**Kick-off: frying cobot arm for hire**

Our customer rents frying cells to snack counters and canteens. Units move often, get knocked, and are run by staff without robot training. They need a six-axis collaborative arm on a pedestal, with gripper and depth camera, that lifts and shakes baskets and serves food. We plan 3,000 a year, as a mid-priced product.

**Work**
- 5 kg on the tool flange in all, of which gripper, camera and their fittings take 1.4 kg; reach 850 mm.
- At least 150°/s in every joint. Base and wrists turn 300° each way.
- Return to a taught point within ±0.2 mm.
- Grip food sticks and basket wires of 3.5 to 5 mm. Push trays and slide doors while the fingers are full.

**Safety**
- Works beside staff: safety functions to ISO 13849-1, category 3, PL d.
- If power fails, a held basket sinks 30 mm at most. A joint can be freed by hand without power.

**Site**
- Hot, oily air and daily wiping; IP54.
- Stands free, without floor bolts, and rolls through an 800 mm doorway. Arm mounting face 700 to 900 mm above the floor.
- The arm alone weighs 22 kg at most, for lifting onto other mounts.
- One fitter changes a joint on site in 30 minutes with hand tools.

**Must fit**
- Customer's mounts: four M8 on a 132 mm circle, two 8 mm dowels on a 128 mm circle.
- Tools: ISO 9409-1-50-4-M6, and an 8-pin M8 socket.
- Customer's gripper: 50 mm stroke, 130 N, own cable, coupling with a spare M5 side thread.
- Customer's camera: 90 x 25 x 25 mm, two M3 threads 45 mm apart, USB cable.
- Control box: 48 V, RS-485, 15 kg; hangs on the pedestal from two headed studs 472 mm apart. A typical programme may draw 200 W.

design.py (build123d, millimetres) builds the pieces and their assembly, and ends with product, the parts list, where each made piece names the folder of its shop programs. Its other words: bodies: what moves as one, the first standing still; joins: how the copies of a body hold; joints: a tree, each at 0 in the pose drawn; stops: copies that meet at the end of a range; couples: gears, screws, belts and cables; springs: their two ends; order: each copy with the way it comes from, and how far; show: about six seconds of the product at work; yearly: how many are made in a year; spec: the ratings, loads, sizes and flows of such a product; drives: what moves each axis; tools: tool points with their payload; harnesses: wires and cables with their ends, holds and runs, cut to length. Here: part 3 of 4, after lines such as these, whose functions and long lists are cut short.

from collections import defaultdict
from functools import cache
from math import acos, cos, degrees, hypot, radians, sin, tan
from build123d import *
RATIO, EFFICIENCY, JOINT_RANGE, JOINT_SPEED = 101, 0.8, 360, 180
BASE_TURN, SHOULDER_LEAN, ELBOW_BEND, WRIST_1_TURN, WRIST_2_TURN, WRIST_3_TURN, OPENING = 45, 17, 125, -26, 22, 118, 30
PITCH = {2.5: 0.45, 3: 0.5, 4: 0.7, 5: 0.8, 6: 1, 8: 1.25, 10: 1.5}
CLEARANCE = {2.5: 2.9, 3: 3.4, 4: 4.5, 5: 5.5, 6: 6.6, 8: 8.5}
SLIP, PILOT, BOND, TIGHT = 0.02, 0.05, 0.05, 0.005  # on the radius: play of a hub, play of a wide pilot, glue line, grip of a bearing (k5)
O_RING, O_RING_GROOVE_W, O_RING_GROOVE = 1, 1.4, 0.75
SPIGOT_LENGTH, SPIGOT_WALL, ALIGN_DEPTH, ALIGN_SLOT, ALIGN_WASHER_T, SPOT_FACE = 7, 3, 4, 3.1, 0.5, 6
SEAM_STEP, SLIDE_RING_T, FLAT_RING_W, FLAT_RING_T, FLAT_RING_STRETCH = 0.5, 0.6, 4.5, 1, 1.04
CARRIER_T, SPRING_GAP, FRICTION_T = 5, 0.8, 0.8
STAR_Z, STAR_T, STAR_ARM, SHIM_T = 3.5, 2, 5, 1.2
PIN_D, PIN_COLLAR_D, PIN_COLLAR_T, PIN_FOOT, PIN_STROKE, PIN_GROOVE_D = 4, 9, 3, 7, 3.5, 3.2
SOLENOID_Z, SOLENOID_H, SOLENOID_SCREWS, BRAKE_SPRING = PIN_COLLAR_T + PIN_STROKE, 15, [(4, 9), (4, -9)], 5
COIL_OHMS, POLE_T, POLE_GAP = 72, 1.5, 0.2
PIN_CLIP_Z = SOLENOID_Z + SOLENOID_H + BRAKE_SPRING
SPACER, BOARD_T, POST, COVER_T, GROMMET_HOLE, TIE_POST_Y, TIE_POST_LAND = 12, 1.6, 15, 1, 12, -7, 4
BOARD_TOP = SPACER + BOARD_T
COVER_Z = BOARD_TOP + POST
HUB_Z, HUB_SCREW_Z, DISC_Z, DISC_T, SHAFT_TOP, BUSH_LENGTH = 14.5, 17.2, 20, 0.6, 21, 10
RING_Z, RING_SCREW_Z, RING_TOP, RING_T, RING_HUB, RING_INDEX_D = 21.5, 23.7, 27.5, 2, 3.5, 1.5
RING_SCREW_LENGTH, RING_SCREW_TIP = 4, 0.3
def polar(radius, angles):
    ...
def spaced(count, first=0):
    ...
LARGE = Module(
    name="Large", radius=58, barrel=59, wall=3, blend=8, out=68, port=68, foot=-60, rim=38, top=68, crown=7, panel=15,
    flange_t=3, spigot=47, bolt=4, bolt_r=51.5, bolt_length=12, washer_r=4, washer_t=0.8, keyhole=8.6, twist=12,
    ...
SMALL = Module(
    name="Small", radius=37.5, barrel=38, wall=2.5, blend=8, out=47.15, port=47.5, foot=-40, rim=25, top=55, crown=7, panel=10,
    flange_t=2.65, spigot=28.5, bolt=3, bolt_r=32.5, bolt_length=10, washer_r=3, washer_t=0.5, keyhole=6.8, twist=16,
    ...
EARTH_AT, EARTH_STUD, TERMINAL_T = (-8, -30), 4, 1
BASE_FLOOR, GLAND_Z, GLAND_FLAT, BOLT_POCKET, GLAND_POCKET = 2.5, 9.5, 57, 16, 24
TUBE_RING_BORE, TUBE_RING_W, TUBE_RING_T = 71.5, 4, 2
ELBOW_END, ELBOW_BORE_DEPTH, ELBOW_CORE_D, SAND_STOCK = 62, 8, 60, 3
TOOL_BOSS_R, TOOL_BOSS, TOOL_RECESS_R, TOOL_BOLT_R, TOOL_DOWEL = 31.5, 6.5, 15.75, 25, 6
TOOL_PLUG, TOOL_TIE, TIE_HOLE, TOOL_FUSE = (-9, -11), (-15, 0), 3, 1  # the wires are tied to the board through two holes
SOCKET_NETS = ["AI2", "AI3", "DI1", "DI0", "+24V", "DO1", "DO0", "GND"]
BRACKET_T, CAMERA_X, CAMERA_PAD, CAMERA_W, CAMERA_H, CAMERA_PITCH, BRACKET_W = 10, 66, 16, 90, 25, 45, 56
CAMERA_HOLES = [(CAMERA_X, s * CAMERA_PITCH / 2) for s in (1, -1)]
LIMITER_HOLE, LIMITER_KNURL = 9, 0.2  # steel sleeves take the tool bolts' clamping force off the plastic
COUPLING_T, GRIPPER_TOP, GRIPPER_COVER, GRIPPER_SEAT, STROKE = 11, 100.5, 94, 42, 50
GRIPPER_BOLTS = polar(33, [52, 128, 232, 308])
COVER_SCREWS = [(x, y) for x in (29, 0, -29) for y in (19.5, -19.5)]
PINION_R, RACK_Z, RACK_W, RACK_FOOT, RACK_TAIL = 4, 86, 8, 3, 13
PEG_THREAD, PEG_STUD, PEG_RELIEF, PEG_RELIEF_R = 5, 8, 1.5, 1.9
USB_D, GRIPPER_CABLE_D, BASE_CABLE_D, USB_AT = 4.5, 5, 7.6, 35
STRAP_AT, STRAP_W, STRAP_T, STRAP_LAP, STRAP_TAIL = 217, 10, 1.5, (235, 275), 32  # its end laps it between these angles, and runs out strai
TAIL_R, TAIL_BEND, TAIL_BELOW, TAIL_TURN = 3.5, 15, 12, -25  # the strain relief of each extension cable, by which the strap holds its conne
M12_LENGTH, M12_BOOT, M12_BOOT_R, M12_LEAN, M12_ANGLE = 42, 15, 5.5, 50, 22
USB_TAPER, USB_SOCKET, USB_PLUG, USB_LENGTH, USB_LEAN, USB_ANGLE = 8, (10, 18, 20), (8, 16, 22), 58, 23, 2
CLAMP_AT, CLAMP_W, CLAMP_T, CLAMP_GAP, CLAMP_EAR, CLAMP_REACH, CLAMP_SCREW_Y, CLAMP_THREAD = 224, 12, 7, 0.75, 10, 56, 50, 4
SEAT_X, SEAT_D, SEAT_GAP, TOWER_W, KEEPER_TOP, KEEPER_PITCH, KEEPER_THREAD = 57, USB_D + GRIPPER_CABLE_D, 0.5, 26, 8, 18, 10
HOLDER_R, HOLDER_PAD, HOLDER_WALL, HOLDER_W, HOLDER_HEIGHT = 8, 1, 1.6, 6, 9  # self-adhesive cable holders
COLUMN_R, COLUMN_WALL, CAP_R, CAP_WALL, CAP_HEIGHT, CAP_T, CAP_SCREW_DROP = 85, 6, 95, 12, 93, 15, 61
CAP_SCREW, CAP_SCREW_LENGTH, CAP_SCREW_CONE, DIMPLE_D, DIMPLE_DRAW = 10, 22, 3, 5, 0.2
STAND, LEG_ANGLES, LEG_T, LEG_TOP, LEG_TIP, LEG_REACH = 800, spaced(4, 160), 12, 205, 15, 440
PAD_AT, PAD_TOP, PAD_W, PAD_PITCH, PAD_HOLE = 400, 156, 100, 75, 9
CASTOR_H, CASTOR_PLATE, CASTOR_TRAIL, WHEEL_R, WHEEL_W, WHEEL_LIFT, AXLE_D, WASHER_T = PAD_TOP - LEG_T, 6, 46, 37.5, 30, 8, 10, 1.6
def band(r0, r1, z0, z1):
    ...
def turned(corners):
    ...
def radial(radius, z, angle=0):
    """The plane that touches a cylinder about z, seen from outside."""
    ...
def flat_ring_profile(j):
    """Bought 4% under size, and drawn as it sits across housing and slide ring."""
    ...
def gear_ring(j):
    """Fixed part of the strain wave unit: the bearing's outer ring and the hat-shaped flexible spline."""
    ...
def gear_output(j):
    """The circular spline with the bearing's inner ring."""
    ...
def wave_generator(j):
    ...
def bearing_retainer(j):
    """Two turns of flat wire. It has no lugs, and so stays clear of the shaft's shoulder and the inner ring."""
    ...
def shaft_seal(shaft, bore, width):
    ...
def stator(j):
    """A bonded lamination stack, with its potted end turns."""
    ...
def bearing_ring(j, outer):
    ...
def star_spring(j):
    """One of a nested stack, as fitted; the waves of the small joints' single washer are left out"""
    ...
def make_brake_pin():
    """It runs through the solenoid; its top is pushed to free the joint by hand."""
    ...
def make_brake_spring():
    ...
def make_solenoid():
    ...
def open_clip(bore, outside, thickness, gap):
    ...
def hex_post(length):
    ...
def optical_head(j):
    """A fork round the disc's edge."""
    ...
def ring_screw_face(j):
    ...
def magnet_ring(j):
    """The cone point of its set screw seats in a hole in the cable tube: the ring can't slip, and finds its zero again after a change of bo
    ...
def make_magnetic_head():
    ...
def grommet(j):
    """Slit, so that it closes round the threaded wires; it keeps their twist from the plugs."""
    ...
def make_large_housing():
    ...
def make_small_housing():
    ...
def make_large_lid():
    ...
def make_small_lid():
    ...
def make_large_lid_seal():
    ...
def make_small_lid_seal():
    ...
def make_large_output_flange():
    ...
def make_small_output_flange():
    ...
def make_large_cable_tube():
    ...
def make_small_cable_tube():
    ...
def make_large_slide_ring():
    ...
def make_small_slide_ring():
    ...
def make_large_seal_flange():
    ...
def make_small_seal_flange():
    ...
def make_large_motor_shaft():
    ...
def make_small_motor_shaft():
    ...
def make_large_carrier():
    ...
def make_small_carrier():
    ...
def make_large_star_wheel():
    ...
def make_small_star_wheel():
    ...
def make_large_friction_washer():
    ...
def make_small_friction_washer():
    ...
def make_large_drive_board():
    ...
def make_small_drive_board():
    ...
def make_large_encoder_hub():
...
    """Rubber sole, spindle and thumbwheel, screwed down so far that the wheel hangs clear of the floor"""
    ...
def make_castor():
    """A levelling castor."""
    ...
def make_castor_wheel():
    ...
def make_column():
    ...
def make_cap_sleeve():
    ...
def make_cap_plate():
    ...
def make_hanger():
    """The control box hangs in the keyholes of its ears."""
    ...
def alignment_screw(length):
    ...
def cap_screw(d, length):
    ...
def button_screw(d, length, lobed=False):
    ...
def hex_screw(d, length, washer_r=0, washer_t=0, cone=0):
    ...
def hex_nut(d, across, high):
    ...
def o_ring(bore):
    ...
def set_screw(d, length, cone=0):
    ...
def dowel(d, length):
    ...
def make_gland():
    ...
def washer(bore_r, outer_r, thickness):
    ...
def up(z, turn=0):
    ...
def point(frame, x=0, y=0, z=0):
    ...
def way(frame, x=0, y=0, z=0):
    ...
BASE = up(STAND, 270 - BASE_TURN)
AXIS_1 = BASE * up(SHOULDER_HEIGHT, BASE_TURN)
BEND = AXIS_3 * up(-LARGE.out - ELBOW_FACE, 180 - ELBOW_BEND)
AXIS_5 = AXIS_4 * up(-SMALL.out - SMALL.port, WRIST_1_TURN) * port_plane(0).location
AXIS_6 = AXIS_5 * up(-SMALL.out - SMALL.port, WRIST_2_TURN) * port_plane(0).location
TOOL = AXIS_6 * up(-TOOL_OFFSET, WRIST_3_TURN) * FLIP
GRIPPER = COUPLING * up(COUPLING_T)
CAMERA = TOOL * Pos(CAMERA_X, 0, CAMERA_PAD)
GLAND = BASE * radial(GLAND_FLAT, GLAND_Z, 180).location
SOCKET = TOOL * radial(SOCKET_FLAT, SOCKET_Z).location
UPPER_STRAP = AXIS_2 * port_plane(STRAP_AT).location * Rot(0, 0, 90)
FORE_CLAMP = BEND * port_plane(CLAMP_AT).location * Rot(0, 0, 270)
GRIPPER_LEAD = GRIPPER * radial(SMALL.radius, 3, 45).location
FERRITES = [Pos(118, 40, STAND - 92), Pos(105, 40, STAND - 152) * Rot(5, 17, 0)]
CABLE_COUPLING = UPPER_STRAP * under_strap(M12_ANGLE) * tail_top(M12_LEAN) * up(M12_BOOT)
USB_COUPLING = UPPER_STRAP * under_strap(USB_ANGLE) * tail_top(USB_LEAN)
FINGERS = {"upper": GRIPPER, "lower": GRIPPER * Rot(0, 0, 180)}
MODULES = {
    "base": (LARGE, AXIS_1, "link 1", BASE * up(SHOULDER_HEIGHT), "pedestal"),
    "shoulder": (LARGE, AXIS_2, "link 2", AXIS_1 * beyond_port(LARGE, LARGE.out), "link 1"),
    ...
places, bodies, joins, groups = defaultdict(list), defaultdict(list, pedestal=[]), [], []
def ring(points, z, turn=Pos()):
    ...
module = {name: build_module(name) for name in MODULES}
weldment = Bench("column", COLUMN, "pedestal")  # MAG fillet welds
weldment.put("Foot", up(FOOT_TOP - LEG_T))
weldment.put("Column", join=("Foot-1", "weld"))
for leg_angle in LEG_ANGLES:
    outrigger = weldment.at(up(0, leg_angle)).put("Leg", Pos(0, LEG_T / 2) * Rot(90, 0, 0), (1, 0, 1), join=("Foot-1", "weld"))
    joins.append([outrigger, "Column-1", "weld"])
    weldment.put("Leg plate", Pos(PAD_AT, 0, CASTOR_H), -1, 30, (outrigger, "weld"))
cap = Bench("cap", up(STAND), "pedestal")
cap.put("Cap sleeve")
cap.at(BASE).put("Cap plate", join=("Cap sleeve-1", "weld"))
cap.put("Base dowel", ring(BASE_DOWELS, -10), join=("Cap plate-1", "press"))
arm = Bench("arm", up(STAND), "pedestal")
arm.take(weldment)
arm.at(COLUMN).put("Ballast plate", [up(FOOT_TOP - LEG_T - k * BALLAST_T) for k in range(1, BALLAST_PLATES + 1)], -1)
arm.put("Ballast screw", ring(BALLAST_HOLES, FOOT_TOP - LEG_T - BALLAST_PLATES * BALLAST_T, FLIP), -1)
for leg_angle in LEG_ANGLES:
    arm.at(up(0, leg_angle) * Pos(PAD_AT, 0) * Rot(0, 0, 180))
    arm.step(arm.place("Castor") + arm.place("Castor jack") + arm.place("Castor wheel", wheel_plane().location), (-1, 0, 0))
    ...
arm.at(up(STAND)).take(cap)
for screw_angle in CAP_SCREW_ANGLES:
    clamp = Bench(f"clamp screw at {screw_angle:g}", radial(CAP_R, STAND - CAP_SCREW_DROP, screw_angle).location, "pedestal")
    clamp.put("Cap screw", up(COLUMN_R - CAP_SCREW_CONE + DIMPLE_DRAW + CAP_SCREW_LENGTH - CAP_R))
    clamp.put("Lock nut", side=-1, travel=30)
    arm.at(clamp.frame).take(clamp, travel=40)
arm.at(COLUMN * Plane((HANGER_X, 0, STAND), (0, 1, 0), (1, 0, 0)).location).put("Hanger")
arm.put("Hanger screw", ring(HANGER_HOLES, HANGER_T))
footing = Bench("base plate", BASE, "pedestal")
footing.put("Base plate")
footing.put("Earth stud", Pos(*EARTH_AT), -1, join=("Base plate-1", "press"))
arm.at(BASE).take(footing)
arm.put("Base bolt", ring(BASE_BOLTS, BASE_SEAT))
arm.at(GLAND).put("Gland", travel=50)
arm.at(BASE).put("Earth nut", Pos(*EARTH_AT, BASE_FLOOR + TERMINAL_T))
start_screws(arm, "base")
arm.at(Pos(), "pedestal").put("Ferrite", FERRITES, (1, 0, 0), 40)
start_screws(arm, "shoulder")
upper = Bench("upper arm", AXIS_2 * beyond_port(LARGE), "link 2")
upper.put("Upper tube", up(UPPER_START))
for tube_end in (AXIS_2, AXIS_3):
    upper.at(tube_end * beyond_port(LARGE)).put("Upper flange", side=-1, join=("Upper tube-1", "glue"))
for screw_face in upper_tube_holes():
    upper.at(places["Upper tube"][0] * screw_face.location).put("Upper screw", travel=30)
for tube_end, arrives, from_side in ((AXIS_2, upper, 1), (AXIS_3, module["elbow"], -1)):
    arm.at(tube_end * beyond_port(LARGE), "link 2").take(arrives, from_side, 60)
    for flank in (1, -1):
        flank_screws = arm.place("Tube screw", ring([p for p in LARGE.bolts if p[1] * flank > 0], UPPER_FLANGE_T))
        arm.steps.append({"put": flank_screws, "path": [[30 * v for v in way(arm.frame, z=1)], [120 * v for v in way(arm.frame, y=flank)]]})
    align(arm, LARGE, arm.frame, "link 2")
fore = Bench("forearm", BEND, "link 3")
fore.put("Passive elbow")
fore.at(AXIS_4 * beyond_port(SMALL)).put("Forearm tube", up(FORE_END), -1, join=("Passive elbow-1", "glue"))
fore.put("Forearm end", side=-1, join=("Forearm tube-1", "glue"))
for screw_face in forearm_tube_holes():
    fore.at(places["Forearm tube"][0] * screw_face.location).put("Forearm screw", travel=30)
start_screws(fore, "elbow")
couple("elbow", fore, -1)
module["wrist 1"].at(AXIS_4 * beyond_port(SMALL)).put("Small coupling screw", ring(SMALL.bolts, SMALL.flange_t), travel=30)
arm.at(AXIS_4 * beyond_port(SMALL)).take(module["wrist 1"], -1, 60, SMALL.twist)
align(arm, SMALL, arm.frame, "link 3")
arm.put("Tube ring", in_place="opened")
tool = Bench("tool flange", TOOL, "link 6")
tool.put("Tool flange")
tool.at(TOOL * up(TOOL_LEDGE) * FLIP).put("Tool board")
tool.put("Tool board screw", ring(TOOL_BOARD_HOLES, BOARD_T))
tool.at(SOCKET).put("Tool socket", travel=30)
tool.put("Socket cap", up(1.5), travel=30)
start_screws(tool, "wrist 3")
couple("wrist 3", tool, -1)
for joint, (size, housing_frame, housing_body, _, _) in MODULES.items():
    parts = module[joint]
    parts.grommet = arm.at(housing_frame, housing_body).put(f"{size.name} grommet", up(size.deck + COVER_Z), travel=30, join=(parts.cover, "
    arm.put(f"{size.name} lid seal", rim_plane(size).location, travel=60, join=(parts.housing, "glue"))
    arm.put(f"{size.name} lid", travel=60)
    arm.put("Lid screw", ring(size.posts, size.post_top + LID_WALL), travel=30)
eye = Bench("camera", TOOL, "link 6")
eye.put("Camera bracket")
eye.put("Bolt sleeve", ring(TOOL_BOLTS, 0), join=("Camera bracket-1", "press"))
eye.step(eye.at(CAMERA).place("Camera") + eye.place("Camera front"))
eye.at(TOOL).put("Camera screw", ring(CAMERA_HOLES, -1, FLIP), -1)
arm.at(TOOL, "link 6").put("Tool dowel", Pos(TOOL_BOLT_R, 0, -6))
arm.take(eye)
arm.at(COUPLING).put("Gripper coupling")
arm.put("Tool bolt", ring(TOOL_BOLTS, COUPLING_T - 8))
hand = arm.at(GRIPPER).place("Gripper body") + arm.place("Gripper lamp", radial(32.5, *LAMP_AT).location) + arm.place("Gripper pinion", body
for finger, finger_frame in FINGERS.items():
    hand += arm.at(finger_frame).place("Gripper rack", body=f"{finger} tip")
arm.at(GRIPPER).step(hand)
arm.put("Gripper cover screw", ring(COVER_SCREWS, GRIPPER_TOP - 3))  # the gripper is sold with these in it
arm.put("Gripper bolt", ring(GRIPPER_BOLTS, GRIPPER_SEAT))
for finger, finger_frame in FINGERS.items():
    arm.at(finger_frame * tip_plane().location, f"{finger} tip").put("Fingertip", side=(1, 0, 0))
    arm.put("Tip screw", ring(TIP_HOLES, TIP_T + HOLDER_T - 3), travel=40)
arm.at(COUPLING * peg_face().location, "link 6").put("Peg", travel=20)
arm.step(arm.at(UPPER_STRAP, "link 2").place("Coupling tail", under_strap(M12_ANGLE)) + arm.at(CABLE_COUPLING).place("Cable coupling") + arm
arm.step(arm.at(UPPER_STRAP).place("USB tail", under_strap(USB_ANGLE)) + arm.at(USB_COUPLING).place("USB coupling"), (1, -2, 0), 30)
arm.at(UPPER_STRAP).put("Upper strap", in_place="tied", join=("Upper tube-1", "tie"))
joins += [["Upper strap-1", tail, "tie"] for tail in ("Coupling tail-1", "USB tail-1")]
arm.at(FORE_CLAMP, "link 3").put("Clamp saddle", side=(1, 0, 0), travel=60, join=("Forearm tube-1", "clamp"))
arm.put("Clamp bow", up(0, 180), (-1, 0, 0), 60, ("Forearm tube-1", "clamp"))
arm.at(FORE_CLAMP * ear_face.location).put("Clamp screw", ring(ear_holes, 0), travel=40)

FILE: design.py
# Cable holders on the backs of tool flange, housings and cap: place on the barrel, and the cables' turn from its axis
for stuck_on, link_body, axis_frame, pad_piece, barrel_r, holder_z, holder_angle, holder_turn in (
        ("Tool flange-1", "link 6", TOOL, "Flange holder pad", SMALL.radius, -15, 95, 250),
        ("Small housing-3", "link 5", AXIS_6, "Small holder pad", SMALL.barrel, -26, 115, 75),
        ("Small housing-2", "link 4", AXIS_5, "Small holder pad", SMALL.barrel, -6, 255, 148),
        ("Large housing-1", "link 1", AXIS_1, "Large holder pad", LARGE.barrel, 12, 135, 250),
        ("Cap sleeve-1", "pedestal", up(STAND), "Cap holder pad", CAP_R, -50, 125, 180)):
    arm.at(axis_frame * radial(barrel_r, holder_z, holder_angle).location, link_body)
    stuck, = arm.place(pad_piece)
    arm.step([stuck] + arm.place("Cable holder", up(0, holder_turn)), travel=20)
    joins.append([stuck, stuck_on, "glue"])
keeper_face, keeper_holes = keeper_screws(KEEPER_TOP)
arm.at(FORE_CLAMP, "link 3").put("Clamp keeper", side=(1, 0, 0), travel=30)
arm.at(FORE_CLAMP * keeper_face.location).put("Keeper screw", ring(keeper_holes, 0), travel=30)

# Motion
joints, couples, drives, stops, springs = [], [], [], [], []


def hinge(name, on, moves, frame, **more):
    joints.append({"name": name, "type": "hinge", "on": on, "moves": moves, "at": point(frame), "axis": way(frame, z=1), **more})


# Among those limits: with wrist 2 between 5 and 55 degrees off square, the lid of wrist 3 meets the forearm at -136 and +196 of wrist 1
for number, (joint, (size, axis, _, _, _)) in enumerate(MODULES.items()):
    hinge(joint, f"link {number}" if number else "pedestal", f"link {number + 1}", axis, range=[-JOINT_RANGE, JOINT_RANGE])
    drives.append({"joint": joint, "by": [module[joint].stator, module[joint].rotor], "rated": size.rated, "peak": size.peak, "speed": JOINT_SPEED, "brake": True})
for joint, (size, axis, housing_body, _, _) in MODULES.items():
    parts, brake, pin_axis = module[joint], f"{joint} brake", axis * Pos(*size.pin_at, size.deck)
    hinge(f"{joint} rotor", housing_body, f"{joint} rotor", axis)
    couples.append({"follows": f"{joint} rotor", "drive": joint, "ratio": -RATIO if joint in ("base", "shoulder") else RATIO,
                    "between": [parts.gear[1], parts.gear[2]], "unit": True})
    # The star wheel slips between its dry washers when the pin stops it at speed. It is run in, and its shim is picked for 170 Nm (large, 196 N) or 29 Nm (small, 50 N) at the joint.
    # With friction from 0.25 to 0.35 it holds 140 or 24 Nm at least, and with the gear's losses gives 246 or 43 Nm at most: the reducers bear 284 and 54, the couplings 290 and 80.
    hinge(f"{joint} star", f"{joint} rotor", f"{joint} star", axis, holds_by=[parts.washer, parts.star])
    # The pin is drawn held down by its solenoid; without power the spring lifts its collar between the star's arms.
    # The spring gives 0.6 N with the pin up, where the solenoid pulls 2 N, and 1.2 N with it down, where the solenoid holds 3 N.
    joints.append({"name": brake, "type": "slide", "on": housing_body, "moves": brake, "at": point(pin_axis), "axis": way(axis, z=1), "range": [0, PIN_STROKE]})
    drives.append({"joint": brake, "by": [parts.solenoid, parts.armature], "rated": 2, "peak": 3, "speed": 200})
    stops += [{"joint": brake, "at": 0, "between": [parts.pin, parts.carrier]}, {"joint": brake, "at": PIN_STROKE, "between": [parts.pin, parts.solenoid]}]
    springs.append({"copy": parts.spring, "from": [housing_body, point(pin_axis, z=SOLENOID_Z + SOLENOID_H)], "to": [brake, point(pin_axis, z=PIN_CLIP_Z)]})

for finger, finger_frame in FINGERS.items():
    joints.append({"name": f"{finger} finger", "type": "slide", "on": "link 6", "moves": f"{finger} tip", "at": point(finger_frame, 0, PINION_R + RACK_W / 2, GRIPPER_COVER),
                   "axis": way(finger_frame, x=1), "range": [-OPENING / 2, (STROKE - OPENING) / 2]})
hinge("pinion", "link 6", "pinion", GRIPPER)
couples += [{"follows": "pinion", "drive": "upper finger", "ratio": -degrees(1 / PINION_R), "between": ["Gripper pinion-1", "Gripper rack-1"], "unit": True},
            {"follows": "lower finger", "drive": "pinion", "ratio": -radians(PINION_R), "between": ["Gripper rack-2", "Gripper pinion-1"], "unit": True}]
# The gripper has no brake: its worm locks itself
drives.append({"joint": "upper finger", "by": ["Gripper body-1", "Gripper pinion-1"], "rated": 130, "peak": 185, "speed": 75, "brake": True})

# Electrics. The control box stands apart and is left out; its 48 V, 12.5 A supply, its earth and its RS-485 bus come by the base cable.
#   48 V, 4.2 A without end (200 W), passes from board to board; the controller slows the path to keep the peaks to 10 A.
#   Two converters on each board make 12 V 0.6 A and 3.3 V 0.25 A of it. A suppressor diode takes spikes, the box's absorber the braking energy.
#   Fuses, slow, at each board's inlet: 6.3 A (large; half of what the supply gives; 1.0 mm2 PTFE wire bears 13 A, its plugs 10), 3.15 A (wrists; AWG22, 6.6 A), 1 A (tool).
#     Base and shoulder are fed through their cable tubes, the other joints through their ports.
#   Earth: the cable's earth core and screen end on the base plate's stud; the screwed couplings and the reducers' bearings pass it on. Minus is earthed in the box.
#   Motors: three half bridges on the joint's own board, by the motor leads at J3; 10.5 A and 14.6 at peaks (large), 1.4 A and 3.5 (small).
#   Brakes: Q7 and Q8 in series, by the brake leads at J6. The full 48 V (0.67 A) pull a pin in, one joint after the other; after 50 ms Q7 chops them to 0.17 A (2 W).
#   Encoders: the optical head (motor; A, B) and the magnetic head (output; select, clock, data both ways) stand on the board's contacts J7 and J8.
#   Two channels in each joint: U1 drives it. U11 reads both encoders and the three shunts as well, and reports to the box in a time slot of its own.
#     Past a limit, or if U1 falls silent or overheats the brake's coil, U11 takes the supply off the gate drivers and Q8. The box stops the arm if the two disagree.
#   Tool board: 12 or 24 V 0.6 A and two outputs, all off until its processor sets them, and four inputs, by the socket leads.
#   Gripper (24 V 1 A) and camera (5 V 0.7 A) have cables of their own.
#   Stop: the drives ramp down; 0.5 s after the button, the box's safety relays open the 48 V and put the absorber across the arm.
#     Below 42 V each board cuts its own 12 V, whatever its processor does; a motor at full speed generates 40 V. The bridges go dead, and the springs set the brakes.
harnesses = []
# Free lengths: from the grommet to its supply plug and J5, from the tie to its supply plug and J4, motor leads, brake leads
LEADS = {LARGE: dict(tube=60, J5=55, port=48, J4=28, J3=80, J6=25), SMALL: dict(tube=38, J5=45, port=62, J4=27, J3=56, J6=18)}


def plug(joint, ref, **more):
    return {"board": module[joint].board, "ref": ref, **more}


def through(copy, frame, x=0, y=0):
    return {"by": copy, "at": point(frame, x, y), "along": way(frame, z=1)}


def twisted(*via):
    return {"via": list(via), "cover": "twisted"}


def over(joint, ref, share):
    """A point under the lid, so far on the way from the axis to a plug."""
    j, frame = MODULES[joint][:2]
    return point(frame, *polar(share * j.plugs[ref][0], [j.plugs[ref][1]])[0], j.deck + COVER_Z + 9)


def plugs(joint, way_in):
    """The supply and bus plugs of the wires that come by the "tube" or the "port": those that feed the joint go to its fused inlet."""
    j, fed_by = MODULES[joint][0], "tube" if joint in ("base", "shoulder") else "port"
    supply, bus = j.inlet if way_in == fed_by else j.outlet, "J5" if way_in == "tube" else "J4"
    return supply, {f"{joint} {supply}": plug(joint, supply), f"{joint} {bus}": plug(joint, bus, keyed="by the length of its lead")}


def tube_side(joint, **later):
    """The wires that come up the cable tube, plugs first: their ends, their hold, their runs, the way down to the output, and the net of plus."""
    (j, frame), hold, rubber = MODULES[joint][:2], f"{joint} grommet", module[joint].grommet
    supply, ends = plugs(joint, "tube")
    grommet = {"by": rubber, "at": point(frame, z=j.deck + COVER_Z + COVER_T / 2), "along": way(frame, z=1), "after": rubber}
    power, bus = [[hold, LEADS[j][lead], over(joint, ref, 0.3), over(joint, ref, 0.75), f"{joint} {ref}"] for lead, ref in (("tube", supply), ("J5", "J5"))]
    return {name: end | later for name, end in ends.items()}, {hold: grommet}, [power, twisted(*bus)], [point(frame), point(frame, z=j.tube_foot)], j.plus(supply)


def port_side(joint):
    """The wires that come in by the side port and rise beside the motor; their tie to a post keeps their twist from the plugs."""
    (j, frame), hold = MODULES[joint][:2], f"{joint} tie"
    channel = j.barrel - j.wall - 3
    supply, ends = plugs(joint, "port")
    tie = {"tie": module[joint].tie_post, "at": point(frame, j.tie_post[0], TIE_POST_Y + 4.6, j.deck + BOARD_TOP + j.tie_z), "along": way(frame, z=1)}
    past_post = [point(frame, 24, 2, j.deck + COVER_Z + 9), over(joint, "J3", 0.6), over(joint, "J1", 0.75)] if j is SMALL else []
    runs = [[hold, LEADS[j]["port"], *past_post, f"{joint} {supply}"], twisted(hold, LEADS[j]["J4"], f"{joint} J4")]
    return ends, {hold: tie}, runs, [point(frame, channel, 0, 10), point(frame, j.port - 4)], j.plus(supply)


def supply_and_bus(first, second, plus, gauge, amps):
    kinds = [(">".join(dict.fromkeys(plus)), f"{gauge} PTFE flex red", amps), ("GND", f"{gauge} PTFE flex black", amps),
             ("BUS_A", "AWG26 PTFE flex white", 0.05), ("BUS_B", "AWG26 PTFE flex black", 0.05)]
    return [[net, a, b, kind, current] for (net, kind, current), a, b in zip(kinds, first, second)]


def pins(ends):
    return [f"{name}.{pin}" for name, end in ends.items() for pin in MODULES[name.rpartition(" ")[0]][0].poles(end["ref"])]


def link(name, after, first, second, gauge, amps, length, between=()):
    """48 V and the bus from one drive board to the next; the bus is a twisted pair from plug to plug."""
    (ends_a, hold_a, runs_a, way_a, plus_a), (ends_b, hold_b, runs_b, way_b, plus_b) = first, second
    trunk = twisted(*hold_a, length, *way_a, *between, *way_b[::-1], *hold_b)
    harnesses.append({"name": name, "after": after, "ends": ends_a | ends_b, "holds": hold_a | hold_b, "runs": [trunk, *runs_a, *runs_b],
                      "wires": supply_and_bus(pins(ends_a), pins(ends_b), (plus_a, plus_b), gauge, amps)})


for joint, (size, axis, _, _, _) in MODULES.items():
    parts, coil = module[joint], axis * up(size.deck, size.pin_angle) * Pos(size.pin_r, 0)
    winding = {"on": parts.stator, "by": "lead", "at": point(axis, size.notch[1] + 3, 0, size.stator_top), "out": way(axis, z=1), "row": way(axis, y=1), "pitch": 2.2}
    harnesses.append({"name": f"{joint.capitalize()} motor leads", "after": parts.last, "ends": {"stator": winding, "J3": plug(joint, "J3", fitted_in_place=True)},
                      "runs": [["stator", LEADS[size]["J3"], point(axis, size.board_notch + 3, 5, size.deck + BOARD_TOP), "J3"]],
                      "wires": [[phase, f"stator.{k}", f"J3.{k}", f"{'AWG16' if size is LARGE else 'AWG22'} PTFE {colour}", size.amps]
                                for k, phase, colour in zip((1, 2, 3), "UVW", ("blue", "green", "yellow"))]})
    harnesses.append({"name": f"{joint.capitalize()} brake leads", "after": parts.last,
                      "ends": {"coil": {"on": parts.solenoid, "by": "lead", "at": point(coil, -2, -6, SOLENOID_Z + SOLENOID_H - 1.5), "out": way(coil, y=-1),
                                        "row": way(coil, x=1), "pitch": 1.2}, "J6": plug(joint, "J6")},
                      "runs": [["coil", LEADS[size]["J6"], "J6"]],
                      "wires": [[net, f"coil.{k}", f"J6.{k}", "AWG26 PTFE yellow", 0.17] for k, net in ((1, "+48V"), (2, "BRAKE"))]})

# The base cable gets its plugs once it is through the gland
base_ends, base_hold, base_runs, base_way, base_plus = tube_side("base", after="Large flat ring-1", fitted_in_place=True)
harnesses.append({
    "name": "Base cable", "after": "Gland-1",
    "ends": base_ends | {"box": {"by": "open", "at": [-330, 330, 20], "out": [2, -2, 1]}, "strip": {"by": "strip", "at": point(GLAND, z=-13), "along": way(GLAND, z=-1)},
                         "earth": {"on": "Earth stud-1", "by": "ring M4", "at": point(BASE, *EARTH_AT, BASE_FLOOR), "out": way(BASE, -1, 2), "row": way(BASE, z=1),
                                   "fitted_in_place": True}},
    "holds": base_hold | {"gland": {"by": "Gland-1", "at": point(GLAND, z=14), "along": way(GLAND, z=-1)},
                          "upper ferrite": through("Ferrite-1", FERRITES[0]), "lower ferrite": through("Ferrite-2", FERRITES[1])},
    "runs": [["box", 860, [-200, 210, 165], [40, 100, 480], "lower ferrite", 62, "upper ferrite", 152, "gland", 27, "strip"], ["strip", 42, "earth"],
             twisted("strip", 176, point(BASE, -14, 0, GLAND_Z), *base_way[::-1], *base_hold), *base_runs],
    "cables": [{"kind": "grey 3x1.5 + 2x0.14 screened cable", "d": BASE_CABLE_D, "from": "box", "to": "strip",
                "cores": [[base_plus, "1", "1", "red", 4.2], ["GND", "2", "2", "black", 4.2], ["BUS_A", "3", "3", "white 0.14 mm2", 0.05],
                          ["BUS_B", "4", "4", "brown 0.14 mm2", 0.05], ["PE", "5", "5", "green-yellow", 0]]}],
    "wires": supply_and_bus([f"strip.{k}" for k in (1, 2, 3, 4)], pins(base_ends), [base_plus], LARGE.gauge, 4.2) + [["PE", "strip.5", "earth.1", "1.5 mm2 green-yellow"]]})
link("Shoulder link", "Large flat ring-2", port_side("base"), tube_side("shoulder"), LARGE.gauge, 3.5, 180)
link("Upper arm link", "Large alignment screw-4", port_side("shoulder"), port_side("elbow"), LARGE.gauge, 2.5, 414)
link("Forearm link", "Tube ring-1", tube_side("elbow"), port_side("wrist 1"), LARGE.gauge, 1.5, 548, [point(BEND, 8, 0, 25), point(BEND, ELBOW_END)])
link("Wrist 2 link", "Small flat ring-1", tube_side("wrist 1"), port_side("wrist 2"), SMALL.gauge, 1.2, 134)
link("Wrist 3 link", "Small flat ring-2", tube_side("wrist 2"), port_side("wrist 3"), SMALL.gauge, 0.8, 134)

tool_ends, tool_hold, tool_runs, tool_way, tool_plus = tube_side("wrist 3", after="Small flat ring-3")
tool_board = places["Tool board"][0]
harnesses.append({"name": "Tool link", "after": "Socket cap-1", "ends": tool_ends | {"tool": {"board": "Tool board-1", "ref": "J1"}},
                  "holds": tool_hold | {"tie": {"tie": "Tool board-1", "at": point(tool_board, *TOOL_TIE, BOARD_T + SMALL.bundle / 2), "along": way(tool_board, x=-1)}},
                  "runs": [twisted(*tool_hold, 122, *tool_way, "tie"), twisted("tie", 42, "tool"), *tool_runs],
                  "wires": supply_and_bus(pins(tool_ends), [f"tool.{k}" for k in (1, 2, 3, 4)], (tool_plus, "LINE"), SMALL.gauge, 0.4)})
harnesses.append({"name": "Socket leads", "after": "Tool socket-1",
                  "ends": {"socket": {"on": "Tool socket-1", "by": "lead", "at": point(SOCKET, z=-6.5), "out": way(SOCKET, z=-1),
                                      "pins": {str(k + 1): point(SOCKET, x, y, -6.5) for k, (x, y) in enumerate([*polar(2, spaced(7)), (0, 0)])}},
                           "J2": {"board": "Tool board-1", "ref": "J2", "fitted_in_place": True}},
                  "runs": [["socket", 22, "J2"]],
                  "wires": [[net, f"socket.{k + 1}", f"J2.{k + 1}", f"AWG28 PTFE {colour}", 0.6 if k > 3 else 0.01]
                            for k, (net, colour) in enumerate(zip(SOCKET_NETS, "white brown green yellow grey pink blue red".split()))]})


# Outside, the cables of camera and gripper run side by side, and are held on every link.
LOOPS = {  # free length, and the way the fitter leads it
    "wrist 3": [530, [285, -170, 1145], [320, -185, 1070], [410, -200, 1060], [455, -180, 1145], [420, -150, 1210]],
    "wrist 2": [515, [295, -70, 1255], [255, -10, 1280], [170, 25, 1290], [130, -35, 1255], [180, -85, 1225]],
    "wrist 1": [630, [335, -145, 1245], [415, -95, 1255], [405, 15, 1240], [290, 40, 1235], [200, 5, 1250]],
    "elbow": [740, [-10, -5, 1315], [-115, 0, 1350], [-210, -70, 1415], [-140, -175, 1410], [-50, -175, 1345]],
    "shoulder": [795, [80, -135, 935], [125, -170, 825], [240, -145, 750], [245, -50, 845], [150, -10, 905]],
    "base": [780, [-15, 125, 835], [-75, 200, 765], [-180, 275, 805], [-160, 190, 900], [-85, 110, 860]]}
GRIPPER_CORES = [["+24V", "1", "1", "brown", 1], ["485_A", "2", "2", "white", 0.05], ["GND", "3", "3", "blue", 1], ["485_B", "4", "4", "black", 0.05]]


def in_holder(number):
    frame = places["Cable holder"][number - 1]
    return {"by": f"Cable holder-{number}", "at": point(frame, z=HOLDER_HEIGHT), "along": way(frame, x=1)}


def coupled(copy, kind, frame, z):
    return {"on": copy, "drawn": copy, "by": kind, "at": point(frame, z=z), "out": way(frame, z=1 if z > 0 else -1)}


def tool_cables(camera_end, gripper_end):
    return [{"kind": "black USB robot cable", "d": USB_D, "from": camera_end, "to": "USB", "amps": 0.7},
            {"kind": "4x0.25 screened robot cable", "d": GRIPPER_CABLE_D, "from": gripper_end, "to": "M12", "cores": GRIPPER_CORES}]


harnesses.append({
    "name": "Tool leads", "after": "Cable holder-5",
    "ends": {"camera": {"on": "Camera-1", "by": "USB-C", "at": point(CAMERA, y=USB_AT), "out": way(CAMERA, z=-1), "row": way(CAMERA, x=1)},
             "gripper": {"on": "Gripper body-1", "by": "lead", "at": point(GRIPPER_LEAD), "out": way(GRIPPER_LEAD, z=1)},
             "USB": coupled("USB coupling-1", "USB-A", USB_COUPLING, USB_LENGTH), "M12": coupled("Coupling boot-2", "M12 4", CABLE_COUPLING, M12_LENGTH + M12_BOOT)},
    "holds": {"tool flange": in_holder(1), "wrist 3 top": in_holder(2), "wrist 2 top": in_holder(3),
              "forearm": through("Clamp saddle-1", FORE_CLAMP, SEAT_X) | {"after": "Keeper screw-2"},
              "fork": {"at": point(UPPER_STRAP, 98, -18, 122), "along": way(UPPER_STRAP, -0.05, 0.15, -1)}},
    "runs": [["camera", 95, point(TOOL, 50, 42, -22), "tool flange"], ["gripper", 102, point(TOOL, 45, 54, 12), point(TOOL, 25, 56, -9), "tool flange"],
             ["tool flange", *LOOPS["wrist 3"], "wrist 3 top", *LOOPS["wrist 2"], "wrist 2 top", *LOOPS["wrist 1"], "forearm", *LOOPS["elbow"], "fork"],
             ["fork", 69, "USB"], ["fork", 75, "M12"]],
    "cables": tool_cables("camera", "gripper")})
harnesses.append({
    "name": "Tool extensions", "after": "Cable holder-5",
    "ends": {"USB": coupled("USB tail-1", "USB-A", places["USB tail"][0], -TAIL_BELOW), "M12": coupled("Coupling tail-1", "M12 4", places["Coupling tail"][0], -TAIL_BELOW),
             "computer": {"by": "open", "at": [330, 230, 20], "out": [-2, -1, 1]}, "box": {"by": "open", "at": [-400, 320, 20], "out": [2, -2, 1]}},
    "holds": {"upper fork": {"at": point(UPPER_STRAP, 64, 14, -80), "along": way(UPPER_STRAP, 0.5, 0.1, -1)}, "base": in_holder(4), "cap": in_holder(5),
              "lower fork": {"at": point(places["Cable holder"][4], 120, 0, HOLDER_HEIGHT), "along": [0, 0, -1]}},
    "runs": [["USB", 72, "upper fork"], ["M12", 72, "upper fork"], ["upper fork", *LOOPS["shoulder"], "base", *LOOPS["base"], "cap", 120, "lower fork"],
             ["lower fork", 765, [110, 150, 330], "computer"], ["lower fork", 765, [-190, 190, 245], "box"]],
    "cables": tool_cables("computer", "box")})

# Pieces
ALUMINIUM, STEEL, GREY, BLUE, BRIGHT, STAND_GREY = "aluminium 6061-T6", "mild steel S235", "#77736f paint", "#9dbfd9 plastic", "aluminium", "#a9a7a2 paint"
GRIPPER_UNIT = "parallel servo gripper, 50 mm, 130 N, 24 V 1 A, with motor, worm gearbox and rack set"
CAMERA_UNIT = "stereo depth camera 90 x 25 x 25, USB-C, 5 V 0.7 A"
COUPLING_UNIT = "gripper coupling ISO 9409-1-50-4-M6 with spring contacts, lead and an M5 side boss"
M12_UNIT, USB_UNIT = "M12 cable connector pair, 4 pins", "USB-A cable connector pair, moulded"
HOLDER_UNIT = "self-adhesive cable clip with a ratchet band, 8 to 11 mm, on acrylic foam"
CASTOR_UNIT = f"levelling castor, {2 * WHEEL_R:g} mm wheel, plate {PAD_W} x {PAD_W} with holes {PAD_PITCH} x {PAD_PITCH}, 250 kg"
SOLENOID_UNIT = f"solenoid actuator, {COIL_OHMS} ohm, hollow armature: pulls 2 N at {PIN_STROKE} mm on a 48 V pulse of 50 ms, holds 3 N on 2 W"
STAR_SPRINGS = {LARGE: "disc spring 34.6 x 22.4 x 0.5, free height 1.2, 98 N at 0.9", SMALL: "wave washer for a 15 mm shaft, free height 1.6, 50 N at 0.8"}
pieces = {}


def made(name, material, finish, **more):
    pieces[name] = {"folder": name.lower().replace(" ", "_"), "material": material, "finish": finish, **more}


def bought(name, what, material=None, finish=None, **more):
    pieces[name] = {"bought": what, **({"material": material, "finish": finish} if material else {}), **more}


def threads(points, d, z0, z1, male=False, pitch=None, on=Pos()):
    return [{"male": male, "d": d, "pitch": pitch or PITCH[d], "from": point(on, x, y, z0), "to": point(on, x, y, z1)} for x, y in points]


for j in (LARGE, SMALL):
    bore, end, gear_unit = f"{2 * j.shaft_r:g}", f"{2 * j.end_r:g}", f"hollow strain wave reducer size {j.gear_size}, {RATIO}:1, with crossed roller bearing"
    motor = f"frameless servo motor {2 * j.stator_r:g} x {j.stator_top - j.stator_foot}, 48 V, {j.torque_constant} Nm/A"
    made(f"{j.name} housing", "aluminium A380", GREY)
    made(f"{j.name} lid", "PP", BLUE)
    made(f"{j.name} lid seal", "foam", "black rubber")  # closed-cell nitrile, which bears frying oil; its acrylic adhesive back sticks to the housing's rim
    made(f"{j.name} slide ring", "PTFE", "light grey plastic", flexible=True)
    made(f"{j.name} motor shaft", "steel C45", "blackened steel")
    made(f"{j.name} star wheel", "steel C45", "blackened steel")
    made(f"{j.name} friction washer", "phosphor bronze", "bronze")
    made(f"{j.name} cover plate", "aluminium 5052-H32", BRIGHT)
    made(f"{j.name} drive board", "FR4", "green plastic")
    made(f"{j.name} output flange", "steel C45", "nickel")
    for piece in ("cable tube", "seal flange", "carrier", "encoder hub"):
        made(f"{j.name} {piece}", ALUMINIUM, BRIGHT)
    bought(f"{j.name} gear ring", gear_unit, "steel", "steel", grams=j.grams["ring"])
    bought(f"{j.name} gear output", gear_unit, "steel", "steel", grams=j.grams["output"], threads=threads(j.hub_holes, j.bolt, j.hub_top, j.hub_top + 2.5 * j.bolt))
    bought(f"{j.name} wave generator", gear_unit, "steel", "steel", grams=j.grams["generator"])
    bought(f"{j.name} stator", motor, "steel", "copper", grams=j.grams["stator"])
    bought(f"{j.name} rotor", motor, "steel", "dark steel", grams=j.grams["rotor"])
    bought(f"{j.name} bearing inner ring", f"BEARING {j.bearing}")
    bought(f"{j.name} bearing outer ring", f"BEARING {j.bearing}")
    bought(f"{j.name} bearing spring", f"wave washer for a {2 * j.bearing_r:g} mm bearing bore, free height 2, {j.preload} N", "spring steel", "steel")
    bought(f"{j.name} star spring", STAR_SPRINGS[j], "spring steel", "steel", flexible=True)
    bought(f"{j.name} star shim", f"shim ring DIN 988 {end} x {2 * j.shim_r} x {SHIM_T}, picked from 1.0 to 1.4", "spring steel", "steel")
    bought(f"{j.name} bearing retainer", f"two-turn spiral retaining ring without lugs for a {2 * j.bearing_r:g} mm bore, {j.retainer_w} x {j.retainer_t}", "spring steel", "blackened steel",
           flexible=True)
    bought(f"{j.name} circlip", f"circlip DIN 471 {end} x {j.clip_t}", "spring steel", "blackened steel", flexible=True)
    bought(f"{j.name} flat ring", f"flat rubber ring {2 * j.land_r / FLAT_RING_STRETCH:.0f} x {FLAT_RING_W} x {FLAT_RING_T}", "rubber NBR", "black rubber")
    bought(f"{j.name} shaft seal", f"radial shaft seal {bore} x {2 * j.seal_r:g} x {j.seal_w}", "rubber NBR", "black rubber")
    bought(f"{j.name} nose seal", f"radial shaft seal {2 * j.nose_r:g} x {2 * j.nose_seal_r:g} x {j.seal_w}", "rubber NBR", "black rubber")
    for piece, ring_bore in zip(("gear O-ring", "output O-ring"), j.o_rings):
        bought(f"{j.name} {piece}", f"ORING {ring_bore}x{O_RING}", "rubber NBR", "black rubber")
    bought(f"{j.name} grommet", f"slit grommet {GROMMET_HOLE} x {j.bundle}", "rubber EPDM", "black rubber")
    bought(f"{j.name} tail bush", f"PTFE-lined plain bush {2 * j.tube_r} x {2 * j.tube_r + 2} x {BUSH_LENGTH}", "steel", "bronze")
    bought(f"{j.name} encoder disc", f"optical code wheel {2 * j.disc_r:g} mm", "PET", "clear")
    bought(f"{j.name} optical head", f"optical encoder read head for a {2 * j.disc_r:g} mm wheel, 3.3 V, spring contacts", "PBT-GF30", "#5a4034 plastic")
    bought(f"{j.name} magnet ring", f"absolute encoder magnet ring {2 * j.disc_r:g} mm on a hub", "aluminium", "black plastic",
           threads=threads([(0, 0)], 2.5, 0, -RING_HUB, on=ring_screw_face(j).location))
    bought(f"{j.name} gear screw", f"ISO4762 M{j.bolt}x{j.gear_screw}")
    bought(f"{j.name} hub screw", f"ISO4762 M{j.bolt}x{j.hub_screw}")
    bought(f"{j.name} alignment screw", f"hexalobular socket head screw M3 x {j.bolt_length}, T10, with captive washer", "steel", "zinc steel",
           threads=threads([(0, 0)], 3, 0, ALIGN_WASHER_T - j.bolt_length, True))
    bought(f"{j.name} coupling screw", f"hexagon screw M{j.bolt} x {j.bolt_length} with captive washer, class 10.9, zinc flake", "steel", "zinc steel",
           threads=threads([(0, 0)], j.bolt, 0, j.washer_t - j.bolt_length, True))

made("Brake pin", "alloy steel 42CrMo4", "blackened steel")
made("Brake spring", "spring steel", "steel")
made("Passive elbow", "aluminium A356", GREY)
made("Tool board", "FR4", "green plastic")
made("Camera bracket", "acetal (POM)", "white plastic")
made("Clamp saddle", "acetal (POM)", "black plastic")
made("Clamp bow", "acetal (POM)", "black plastic")
made("Clamp keeper", "acetal (POM)", "black plastic")
made("Peg", "brass C360", "brass")
made("Fingertip", ALUMINIUM, "black anodised aluminium")
for piece in ("Base plate", "Upper tube", "Upper flange", "Forearm tube", "Forearm end", "Tool flange", "Socket cap"):
    made(piece, ALUMINIUM, BRIGHT)
for piece in ("Foot", "Ballast plate", "Leg", "Leg plate", "Column", "Cap sleeve", "Cap plate", "Hanger"):
    made(piece, STEEL, STAND_GREY)

bought("Tube ring", f"rectangular rubber ring {TUBE_RING_BORE} x {TUBE_RING_W} x {TUBE_RING_T}", "rubber NBR", "black rubber")
bought("Lid screw", "hexalobular button head screw M3 x 6, T10", "steel", "zinc steel", threads=threads([(0, 0)], 3, 0, -6, True))
bought("Solenoid", SOLENOID_UNIT, "steel", "zinc steel", grams=13)
bought("Solenoid armature", SOLENOID_UNIT, "steel", "steel", grams=1)
bought("Magnetic head", "absolute magnetic encoder read head, 3.3 V, SPI, six pads", "PBT-GF30", "black plastic")
bought("Cable coupling", M12_UNIT, "brass C360", "nickel", grams=24)
bought("Coupling boot", M12_UNIT, "TPU", "#5580c0 plastic", grams=2)
bought("Coupling tail", M12_UNIT, "TPU", "black rubber", grams=1)
bought("USB coupling", USB_UNIT, "PVC", "black plastic", grams=12)
bought("USB tail", USB_UNIT, "PVC", "black plastic", grams=1)
bought("Cable holder", HOLDER_UNIT, "PA6", "black plastic", grams=1)
for piece in ("Flange holder pad", "Small holder pad", "Large holder pad", "Cap holder pad"):
    bought(piece, HOLDER_UNIT, "foam", "black rubber", grams=0.1)
bought("Castor", CASTOR_UNIT, "aluminium", "light grey paint", grams=1000)
bought("Castor jack", CASTOR_UNIT, "steel", "black rubber", grams=300)
bought("Castor wheel", CASTOR_UNIT, "PA6", "black plastic", grams=140)
bought("Ferrite", f"snap-on ferrite clamp for a {BASE_CABLE_D} mm cable", "PA6", "white plastic", grams=40)
bought("Ring set screw", f"cone point set screw M2.5 x {RING_SCREW_LENGTH}, ISO 4027", "steel", "blackened steel", threads=threads([(0, 0)], 2.5, 0, 1 - RING_SCREW_LENGTH, True))
bought("Cap screw", f"hexagon screw M{CAP_SCREW} x {CAP_SCREW_LENGTH}, 8.8, with a 90 degree cone point", "steel", "zinc steel",
       threads=threads([(0, 0)], CAP_SCREW, 0, CAP_SCREW_CONE - CAP_SCREW_LENGTH, True))
bought("Gland", "cable gland M12 x 1.5, wide range, 4 to 8 mm", "PA6", "light grey plastic", threads=threads([(0, 0)], 12, 0, -8, True, 1.5))
bought("Bolt sleeve", f"knurled compression limiter M6 x {BRACKET_T} for a {LIMITER_HOLE} mm hole", "stainless steel 304", "stainless steel")
bought("Tool socket", "M8 panel connector, 8 pins, with leads", "brass C360", "nickel",
       threads=threads([(0, 0)], 8, 0, -6.5, True, 1) + threads([(0, 0)], 8, 1.5, 8, True, 1))
bought("Camera", CAMERA_UNIT, "aluminium", BRIGHT, grams=68, threads=threads([(0, y) for _, y in CAMERA_HOLES], 3, 0, 4))
bought("Camera front", CAMERA_UNIT, "PC", "black plastic", grams=4)
bought("Gripper coupling", COUPLING_UNIT, "aluminium", "black paint", grams=115,
       threads=threads(GRIPPER_BOLTS, 5, COUPLING_T, COUPLING_T - 9) + threads([(0, 0)], PEG_THREAD, 0, -PEG_STUD - 2, on=peg_face().location))
bought("Gripper body", GRIPPER_UNIT, "aluminium", "black paint", grams=760, threads=threads(COVER_SCREWS, 3, GRIPPER_TOP - 3, GRIPPER_TOP - 11))
bought("Gripper rack", GRIPPER_UNIT, "steel", "dark steel", grams=60)
bought("Gripper pinion", GRIPPER_UNIT, "steel", "steel", grams=12)
bought("Gripper lamp", GRIPPER_UNIT, "PC", "#2f7bff plastic", grams=1)
bought("Upper strap", f"elastic cable strap {STRAP_W} x 400 with a hook-and-loop end", "rubber CR", "black rubber")
for piece, length in (("Spacer", SPACER), ("Post", POST), ("Short post", SMALL.top_post)):
    bought(piece, f"hexagon spacer M3 x {length}, male and female", "brass C360", "nickel",
           threads=threads([(0, 0)], 3, 0, -5, True) + threads([(0, 0)], 3, length, max(1, length - 7)))
for piece, standard in {
        "Pin clip": "DIN6799 3.2", "Carrier screw": "ISO4762 M3x10", "Solenoid screw": "ISO4762 M2.5x6", "Head screw": "ISO4762 M3x16",
        "Hub set screw": "ISO4026 M3x4", "Tool board screw": "ISO4762 M3x6", "Camera screw": "ISO4762 M3x20", "Tool dowel": "ISO2338 6x20",
        "Tool bolt": "ISO4762 M6x20", "Tip screw": "ISO4762 M4x12", "Base dowel": "ISO2338 8x16", "Earth stud": "STUD M4x10", "Earth nut": "ISO4032 M4",
        "Post nut": "ISO4032 M3"}.items():
    bought(piece, standard)
for piece, standard in {
        "Tube screw": "ISO4762 M4x12 10.9", "Upper screw": "ISO4026 M4x8", "Forearm screw": "ISO4026 M4x6", "Gripper bolt": "ISO4762 M5x50",
        "Base bolt": "ISO4762 M8x20", "Lock nut": "ISO4035 M10", "Hanger screw": "ISO7380 M6x16", "Gripper cover screw": "ISO4762 M3x6",
        "Castor bolt": "ISO4017 M8x30", "Castor washer": "ISO7089 M8", "Castor nut": "ISO4032 M8", "Ballast screw": "ISO4017 M8x60",
        "Clamp screw": "ISO4762 M4x20", "Keeper screw": "ISO4762 M3x16"}.items():
    bought(piece, standard, "steel", "zinc steel")


def copies(name, shape):
    return [place * shape for place in places[name]]


if __name__ == "__main__":
    assembly = Compound(children=[
        *copies("Large housing", make_large_housing()),  # Large housing
        *copies("Large lid", make_large_lid()),  # Large lid
        *copies("Large lid seal", make_large_lid_seal()),  # Large lid seal
        *copies("Large output flange", make_large_output_flange()),  # Large output flange
        *copies("Large cable tube", make_large_cable_tube()),  # Large cable tube
        *copies("Large slide ring", make_large_slide_ring()),  # Large slide ring
        *copies("Large seal flange", make_large_seal_flange()),  # Large seal flange
        *copies("Large motor shaft", make_large_motor_shaft()),  # Large motor shaft
        *copies("Large carrier", make_large_carrier()),  # Large carrier
        *copies("Large star wheel", make_large_star_wheel()),  # Large star wheel
        *copies("Large drive board", make_large_drive_board()),  # Large drive board
        *copies("Large encoder hub", make_large_encoder_hub()),  # Large encoder hub
        *copies("Large cover plate", make_large_cover_plate()),  # Large cover plate
        *copies("Large flat ring", turned(flat_ring_profile(LARGE))),  # Large flat ring
        *copies("Large gear ring", gear_ring(LARGE)),  # Large gear ring
        *copies("Large gear output", gear_output(LARGE)),  # Large gear output
        *copies("Large wave generator", wave_generator(LARGE)),  # Large wave generator
        *copies("Large stator", stator(LARGE)),  # Large stator
        *copies("Large rotor", washer(LARGE.shaft_r + 1, LARGE.stator_bore - 0.5, LARGE.rotor_top - LARGE.rotor_foot)),  # Large rotor
        *copies("Large bearing inner ring", bearing_ring(LARGE, False)),  # Large bearing inner ring
        *copies("Large bearing outer ring", bearing_ring(LARGE, True)),  # Large bearing outer ring
        *copies("Large bearing spring", washer(LARGE.bearing_r - 2.2, LARGE.bearing_r - 0.1, SPRING_GAP)),  # Large bearing spring
        *copies("Large shaft seal", shaft_seal(LARGE.shaft_r, LARGE.seal_r, LARGE.seal_w)),  # Large shaft seal
        *copies("Large nose seal", shaft_seal(LARGE.nose_r, LARGE.nose_seal_r, LARGE.seal_w)),  # Large nose seal
        *copies("Large gear O-ring", o_ring(LARGE.o_rings[0])),  # Large gear O-ring
        *copies("Large output O-ring", o_ring(LARGE.o_rings[1])),  # Large output O-ring
        *copies("Large bearing retainer", bearing_retainer(LARGE)),  # Large bearing retainer
        *copies("Large grommet", grommet(LARGE)),  # Large grommet
        *copies("Large tail bush", washer(LARGE.tube_r + 0.015, LARGE.tube_r + 1.03, BUSH_LENGTH)),  # Large tail bush
        *copies("Large friction washer", make_large_friction_washer()),  # Large friction washer
        *copies("Large star spring", star_spring(LARGE)),  # Large star spring
        *copies("Large star shim", washer(LARGE.end_r + PILOT, LARGE.shim_r, SHIM_T)),  # Large star shim
        *copies("Large circlip", open_clip(2 * LARGE.groove_r, 2 * LARGE.end_r + 4, LARGE.clip_t, 3)),  # Large circlip
        *copies("Large encoder disc", washer(LARGE.end_r + 1.5, LARGE.disc_r, DISC_T)),  # Large encoder disc
        *copies("Large optical head", optical_head(LARGE)),  # Large optical head
        *copies("Large magnet ring", magnet_ring(LARGE)),  # Large magnet ring
        *copies("Large gear screw", cap_screw(LARGE.bolt, LARGE.gear_screw)),  # Large gear screw
        *copies("Large hub screw", cap_screw(LARGE.bolt, LARGE.hub_screw)),  # Large hub screw
        *copies("Large coupling screw", hex_screw(LARGE.bolt, LARGE.bolt_length, LARGE.washer_r, LARGE.washer_t)),  # Large coupling screw
        *copies("Large alignment screw", alignment_screw(LARGE.bolt_length)),  # Large alignment screw
        *copies("Small housing", make_small_housing()),  # Small housing
        *copies("Small lid", make_small_lid()),  # Small lid
        *copies("Small lid seal", make_small_lid_seal()),  # Small lid seal
        *copies("Small output flange", make_small_output_flange()),  # Small output flange
        *copies("Small cable tube", make_small_cable_tube()),  # Small cable tube
        *copies("Small slide ring", make_small_slide_ring()),  # Small slide ring
        *copies("Small seal flange", make_small_seal_flange()),  # Small seal flange
        *copies("Small motor shaft", make_small_motor_shaft()),  # Small motor shaft
        *copies("Small carrier", make_small_carrier()),  # Small carrier
        *copies("Small star wheel", make_small_star_wheel()),  # Small star wheel
        *copies("Small drive board", make_small_drive_board()),  # Small drive board
        *copies("Small encoder hub", make_small_encoder_hub()),  # Small encoder hub
        *copies("Small cover plate", make_small_cover_plate()),  # Small cover plate
        *copies("Small flat ring", turned(flat_ring_profile(SMALL))),  # Small flat ring
        *copies("Small gear ring", gear_ring(SMALL)),  # Small gear ring
        *copies("Small gear output", gear_output(SMALL)),  # Small gear output
        *copies("Small wave generator", wave_generator(SMALL)),  # Small wave generator
        *copies("Small stator", stator(SMALL)),  # Small stator
        *copies("Small rotor", washer(SMALL.shaft_r + 1, SMALL.stator_bore - 0.5, SMALL.rotor_top - SMALL.rotor_foot)),  # Small rotor
        *copies("Small bearing inner ring", bearing_ring(SMALL, False)),  # Small bearing inner ring
        *copies("Small bearing outer ring", bearing_ring(SMALL, True)),  # Small bearing outer ring
        *copies("Small bearing spring", washer(SMALL.bearing_r - 2.2, SMALL.bearing_r - 0.1, SPRING_GAP)),  # Small bearing spring
        *copies("Small shaft seal", shaft_seal(SMALL.shaft_r, SMALL.seal_r, SMALL.seal_w)),  # Small shaft seal
        *copies("Small nose seal", shaft_seal(SMALL.nose_r, SMALL.nose_seal_r, SMALL.seal_w)),  # Small nose seal
        *copies("Small gear O-ring", o_ring(SMALL.o_rings[0])),  # Small gear O-ring
        *copies("Small output O-ring", o_ring(SMALL.o_rings[1])),  # Small output O-ring
        *copies("Small bearing retainer", bearing_retainer(SMALL)),  # Small bearing retainer
        *copies("Small grommet", grommet(SMALL)),  # Small grommet
        *copies("Small tail bush", washer(SMALL.tube_r + 0.015, SMALL.tube_r + 1.03, BUSH_LENGTH)),  # Small tail bush
        *copies("Small friction washer", make_small_friction_washer()),  # Small friction washer
        *copies("Small star spring", star_spring(SMALL)),  # Small star spring
        *copies("Small star shim", washer(SMALL.end_r + PILOT, SMALL.shim_r, SHIM_T)),  # Small star shim
        *copies("Small circlip", open_clip(2 * SMALL.groove_r, 2 * SMALL.end_r + 4, SMALL.clip_t, 3)),  # Small circlip
        *copies("Small encoder disc", washer(SMALL.end_r + 1.5, SMALL.disc_r, DISC_T)),  # Small encoder disc
        *copies("Small optical head", optical_head(SMALL)),  # Small optical head
        *copies("Small magnet ring", magnet_ring(SMALL)),  # Small magnet ring
        *copies("Small gear screw", cap_screw(SMALL.bolt, SMALL.gear_screw)),  # Small gear screw
        *copies("Small hub screw", cap_screw(SMALL.bolt, SMALL.hub_screw)),  # Small hub screw
        *copies("Small coupling screw", hex_screw(SMALL.bolt, SMALL.bolt_length, SMALL.washer_r, SMALL.washer_t)),  # Small coupling screw
        *copies("Small alignment screw", alignment_screw(SMALL.bolt_length)),  # Small alignment screw
        *copies("Brake pin", make_brake_pin()),  # Brake pin
        *copies("Brake spring", make_brake_spring()),  # Brake spring
        *copies("Solenoid", make_solenoid()),  # Solenoid
        *copies("Magnetic head", make_magnetic_head()),  # Magnetic head
        *copies("Base plate", make_base_plate()),  # Base plate
        *copies("Gland", make_gland()),  # Gland
        *copies("Upper tube", make_upper_tube()),  # Upper tube
        *copies("Upper flange", make_upper_flange()),  # Upper flange
        *copies("Passive elbow", make_passive_elbow()),  # Passive elbow
        *copies("Forearm tube", make_forearm_tube()),  # Forearm tube
        *copies("Forearm end", make_forearm_end()),  # Forearm end
        *copies("Tube ring", turned(tube_ring_profile())),  # Tube ring
        *copies("Tool flange", make_tool_flange()),  # Tool flange
        *copies("Tool board", make_tool_board()),  # Tool board
        *copies("Tool socket", make_tool_socket()),  # Tool socket
        *copies("Socket cap", make_socket_cap()),  # Socket cap
        *copies("Camera bracket", make_camera_bracket()),  # Camera bracket
        *copies("Camera", make_camera()),  # Camera
        *copies("Camera front", make_camera_front()),  # Camera front
        *copies("Gripper coupling", make_gripper_coupling()),  # Gripper coupling
        *copies("Peg", make_peg()),  # Peg
        *copies("Gripper body", make_gripper_body()),  # Gripper body
        *copies("Gripper rack", make_gripper_rack()),  # Gripper rack
        *copies("Fingertip", make_fingertip()),  # Fingertip
        *copies("Foot", make_foot()),  # Foot
        *copies("Ballast plate", make_ballast_plate()),  # Ballast plate
        *copies("Ballast screw", hex_screw(8, 60)),  # Ballast screw
        *copies("Leg", make_leg()),  # Leg
        *copies("Leg plate", make_leg_plate()),  # Leg plate
        *copies("Castor", make_castor()),  # Castor
        *copies("Castor jack", castor_jack()),  # Castor jack
        *copies("Castor wheel", make_castor_wheel()),  # Castor wheel
        *copies("Castor washer", washer(4.2, 8, WASHER_T)),  # Castor washer
        *copies("Castor bolt", hex_screw(8, 30)),  # Castor bolt
        *copies("Castor nut", hex_nut(8, 13, 6.8)),  # Castor nut
        *copies("Column", make_column()),  # Column
        *copies("Cap sleeve", make_cap_sleeve()),  # Cap sleeve
        *copies("Cap plate", make_cap_plate()),  # Cap plate
        *copies("Hanger", make_hanger()),  # Hanger
        *copies("Gripper pinion", turned(pinion_profile())),  # Gripper pinion
        *copies("Gripper cover screw", cap_screw(3, 6)),  # Gripper cover screw
        *copies("Gripper lamp", dowel(7, 5)),  # Gripper lamp
        *copies("Upper strap", make_upper_strap()),  # Upper strap
        *copies("Clamp saddle", make_clamp_saddle()),  # Clamp saddle
        *copies("Clamp bow", make_clamp_bow()),  # Clamp bow

        *copies("Clamp screw", cap_screw(CLAMP_THREAD, 20)),  # Clamp screw
        *copies("Clamp keeper", make_clamp_keeper()),  # Clamp keeper
        *copies("Keeper screw", cap_screw(3, 16)),  # Keeper screw
        *copies("Cable holder", make_cable_holder()),  # Cable holder
        *copies("Flange holder pad", holder_pad(SMALL.radius)),  # Flange holder pad
        *copies("Small holder pad", holder_pad(SMALL.barrel)),  # Small holder pad
        *copies("Large holder pad", holder_pad(LARGE.barrel)),  # Large holder pad
        *copies("Cap holder pad", holder_pad(CAP_R)),  # Cap holder pad
        *copies("Spacer", hex_post(SPACER)),  # Spacer
        *copies("Post", hex_post(POST)),  # Post
        *copies("Short post", hex_post(SMALL.top_post)),  # Short post
        *copies("Pin clip", open_clip(PIN_GROOVE_D, 7, 0.6, 2.7)),  # Pin clip
        *copies("Carrier screw", cap_screw(3, 10)),  # Carrier screw
        *copies("Solenoid screw", cap_screw(2.5, 6)),  # Solenoid screw
        *copies("Head screw", cap_screw(3, 16)),  # Head screw
        *copies("Hub set screw", set_screw(3, 4)),  # Hub set screw
        *copies("Lid screw", button_screw(3, 6, lobed=True)),  # Lid screw
        *copies("Tube screw", cap_screw(4, 12)),  # Tube screw
        *copies("Upper screw", set_screw(4, 8)),  # Upper screw
        *copies("Forearm screw", set_screw(4, 6)),  # Forearm screw
        *copies("Tool board screw", cap_screw(3, 6)),  # Tool board screw
        *copies("Camera screw", cap_screw(3, 20)),  # Camera screw
        *copies("Tool dowel", dowel(TOOL_DOWEL, 20)),  # Tool dowel
        *copies("Tool bolt", cap_screw(6, 20)),  # Tool bolt
        *copies("Gripper bolt", cap_screw(5, 50)),  # Gripper bolt
        *copies("Tip screw", cap_screw(4, 12)),  # Tip screw
        *copies("Base bolt", cap_screw(8, 20)),  # Base bolt
        *copies("Base dowel", dowel(8, 16)),  # Base dowel
        *copies("Cap screw", hex_screw(CAP_SCREW, CAP_SCREW_LENGTH, cone=CAP_SCREW_CONE)),  # Cap screw
        *copies("Hanger screw", button_screw(6, 16)),  # Hanger screw
        *copies("Solenoid armature", washer(PIN_D / 2, 3, 7)),  # Solenoid armature
        *copies("Ferrite", make_ferrite()),  # Ferrite
        *copies("Cable coupling", make_cable_coupling()),  # Cable coupling
        *copies("Coupling boot", make_coupling_boot()),  # Coupling boot
        *copies("Coupling tail", bent_tail(M12_LEAN)),  # Coupling tail
        *copies("USB tail", bent_tail(USB_LEAN)),  # USB tail
        *copies("USB coupling", make_usb_coupling()),  # USB coupling
        *copies("Lock nut", hex_nut(CAP_SCREW, 16, 5)),  # Lock nut
        *copies("Post nut", hex_nut(3, 5.5, 2.4)),  # Post nut
        *copies("Earth stud", turned(band(0, EARTH_STUD / 2, 0, 10))),  # Earth stud
        *copies("Earth nut", hex_nut(EARTH_STUD, 7, 3.2)),  # Earth nut
        *copies("Ring set screw", set_screw(2.5, RING_SCREW_LENGTH, (2.5 - RING_SCREW_TIP) / 2)),  # Ring set screw
        *copies("Bolt sleeve", washer(CLEARANCE[6] / 2, (LIMITER_HOLE + LIMITER_KNURL) / 2, BRACKET_T)),  # Bolt sleeve
    ])
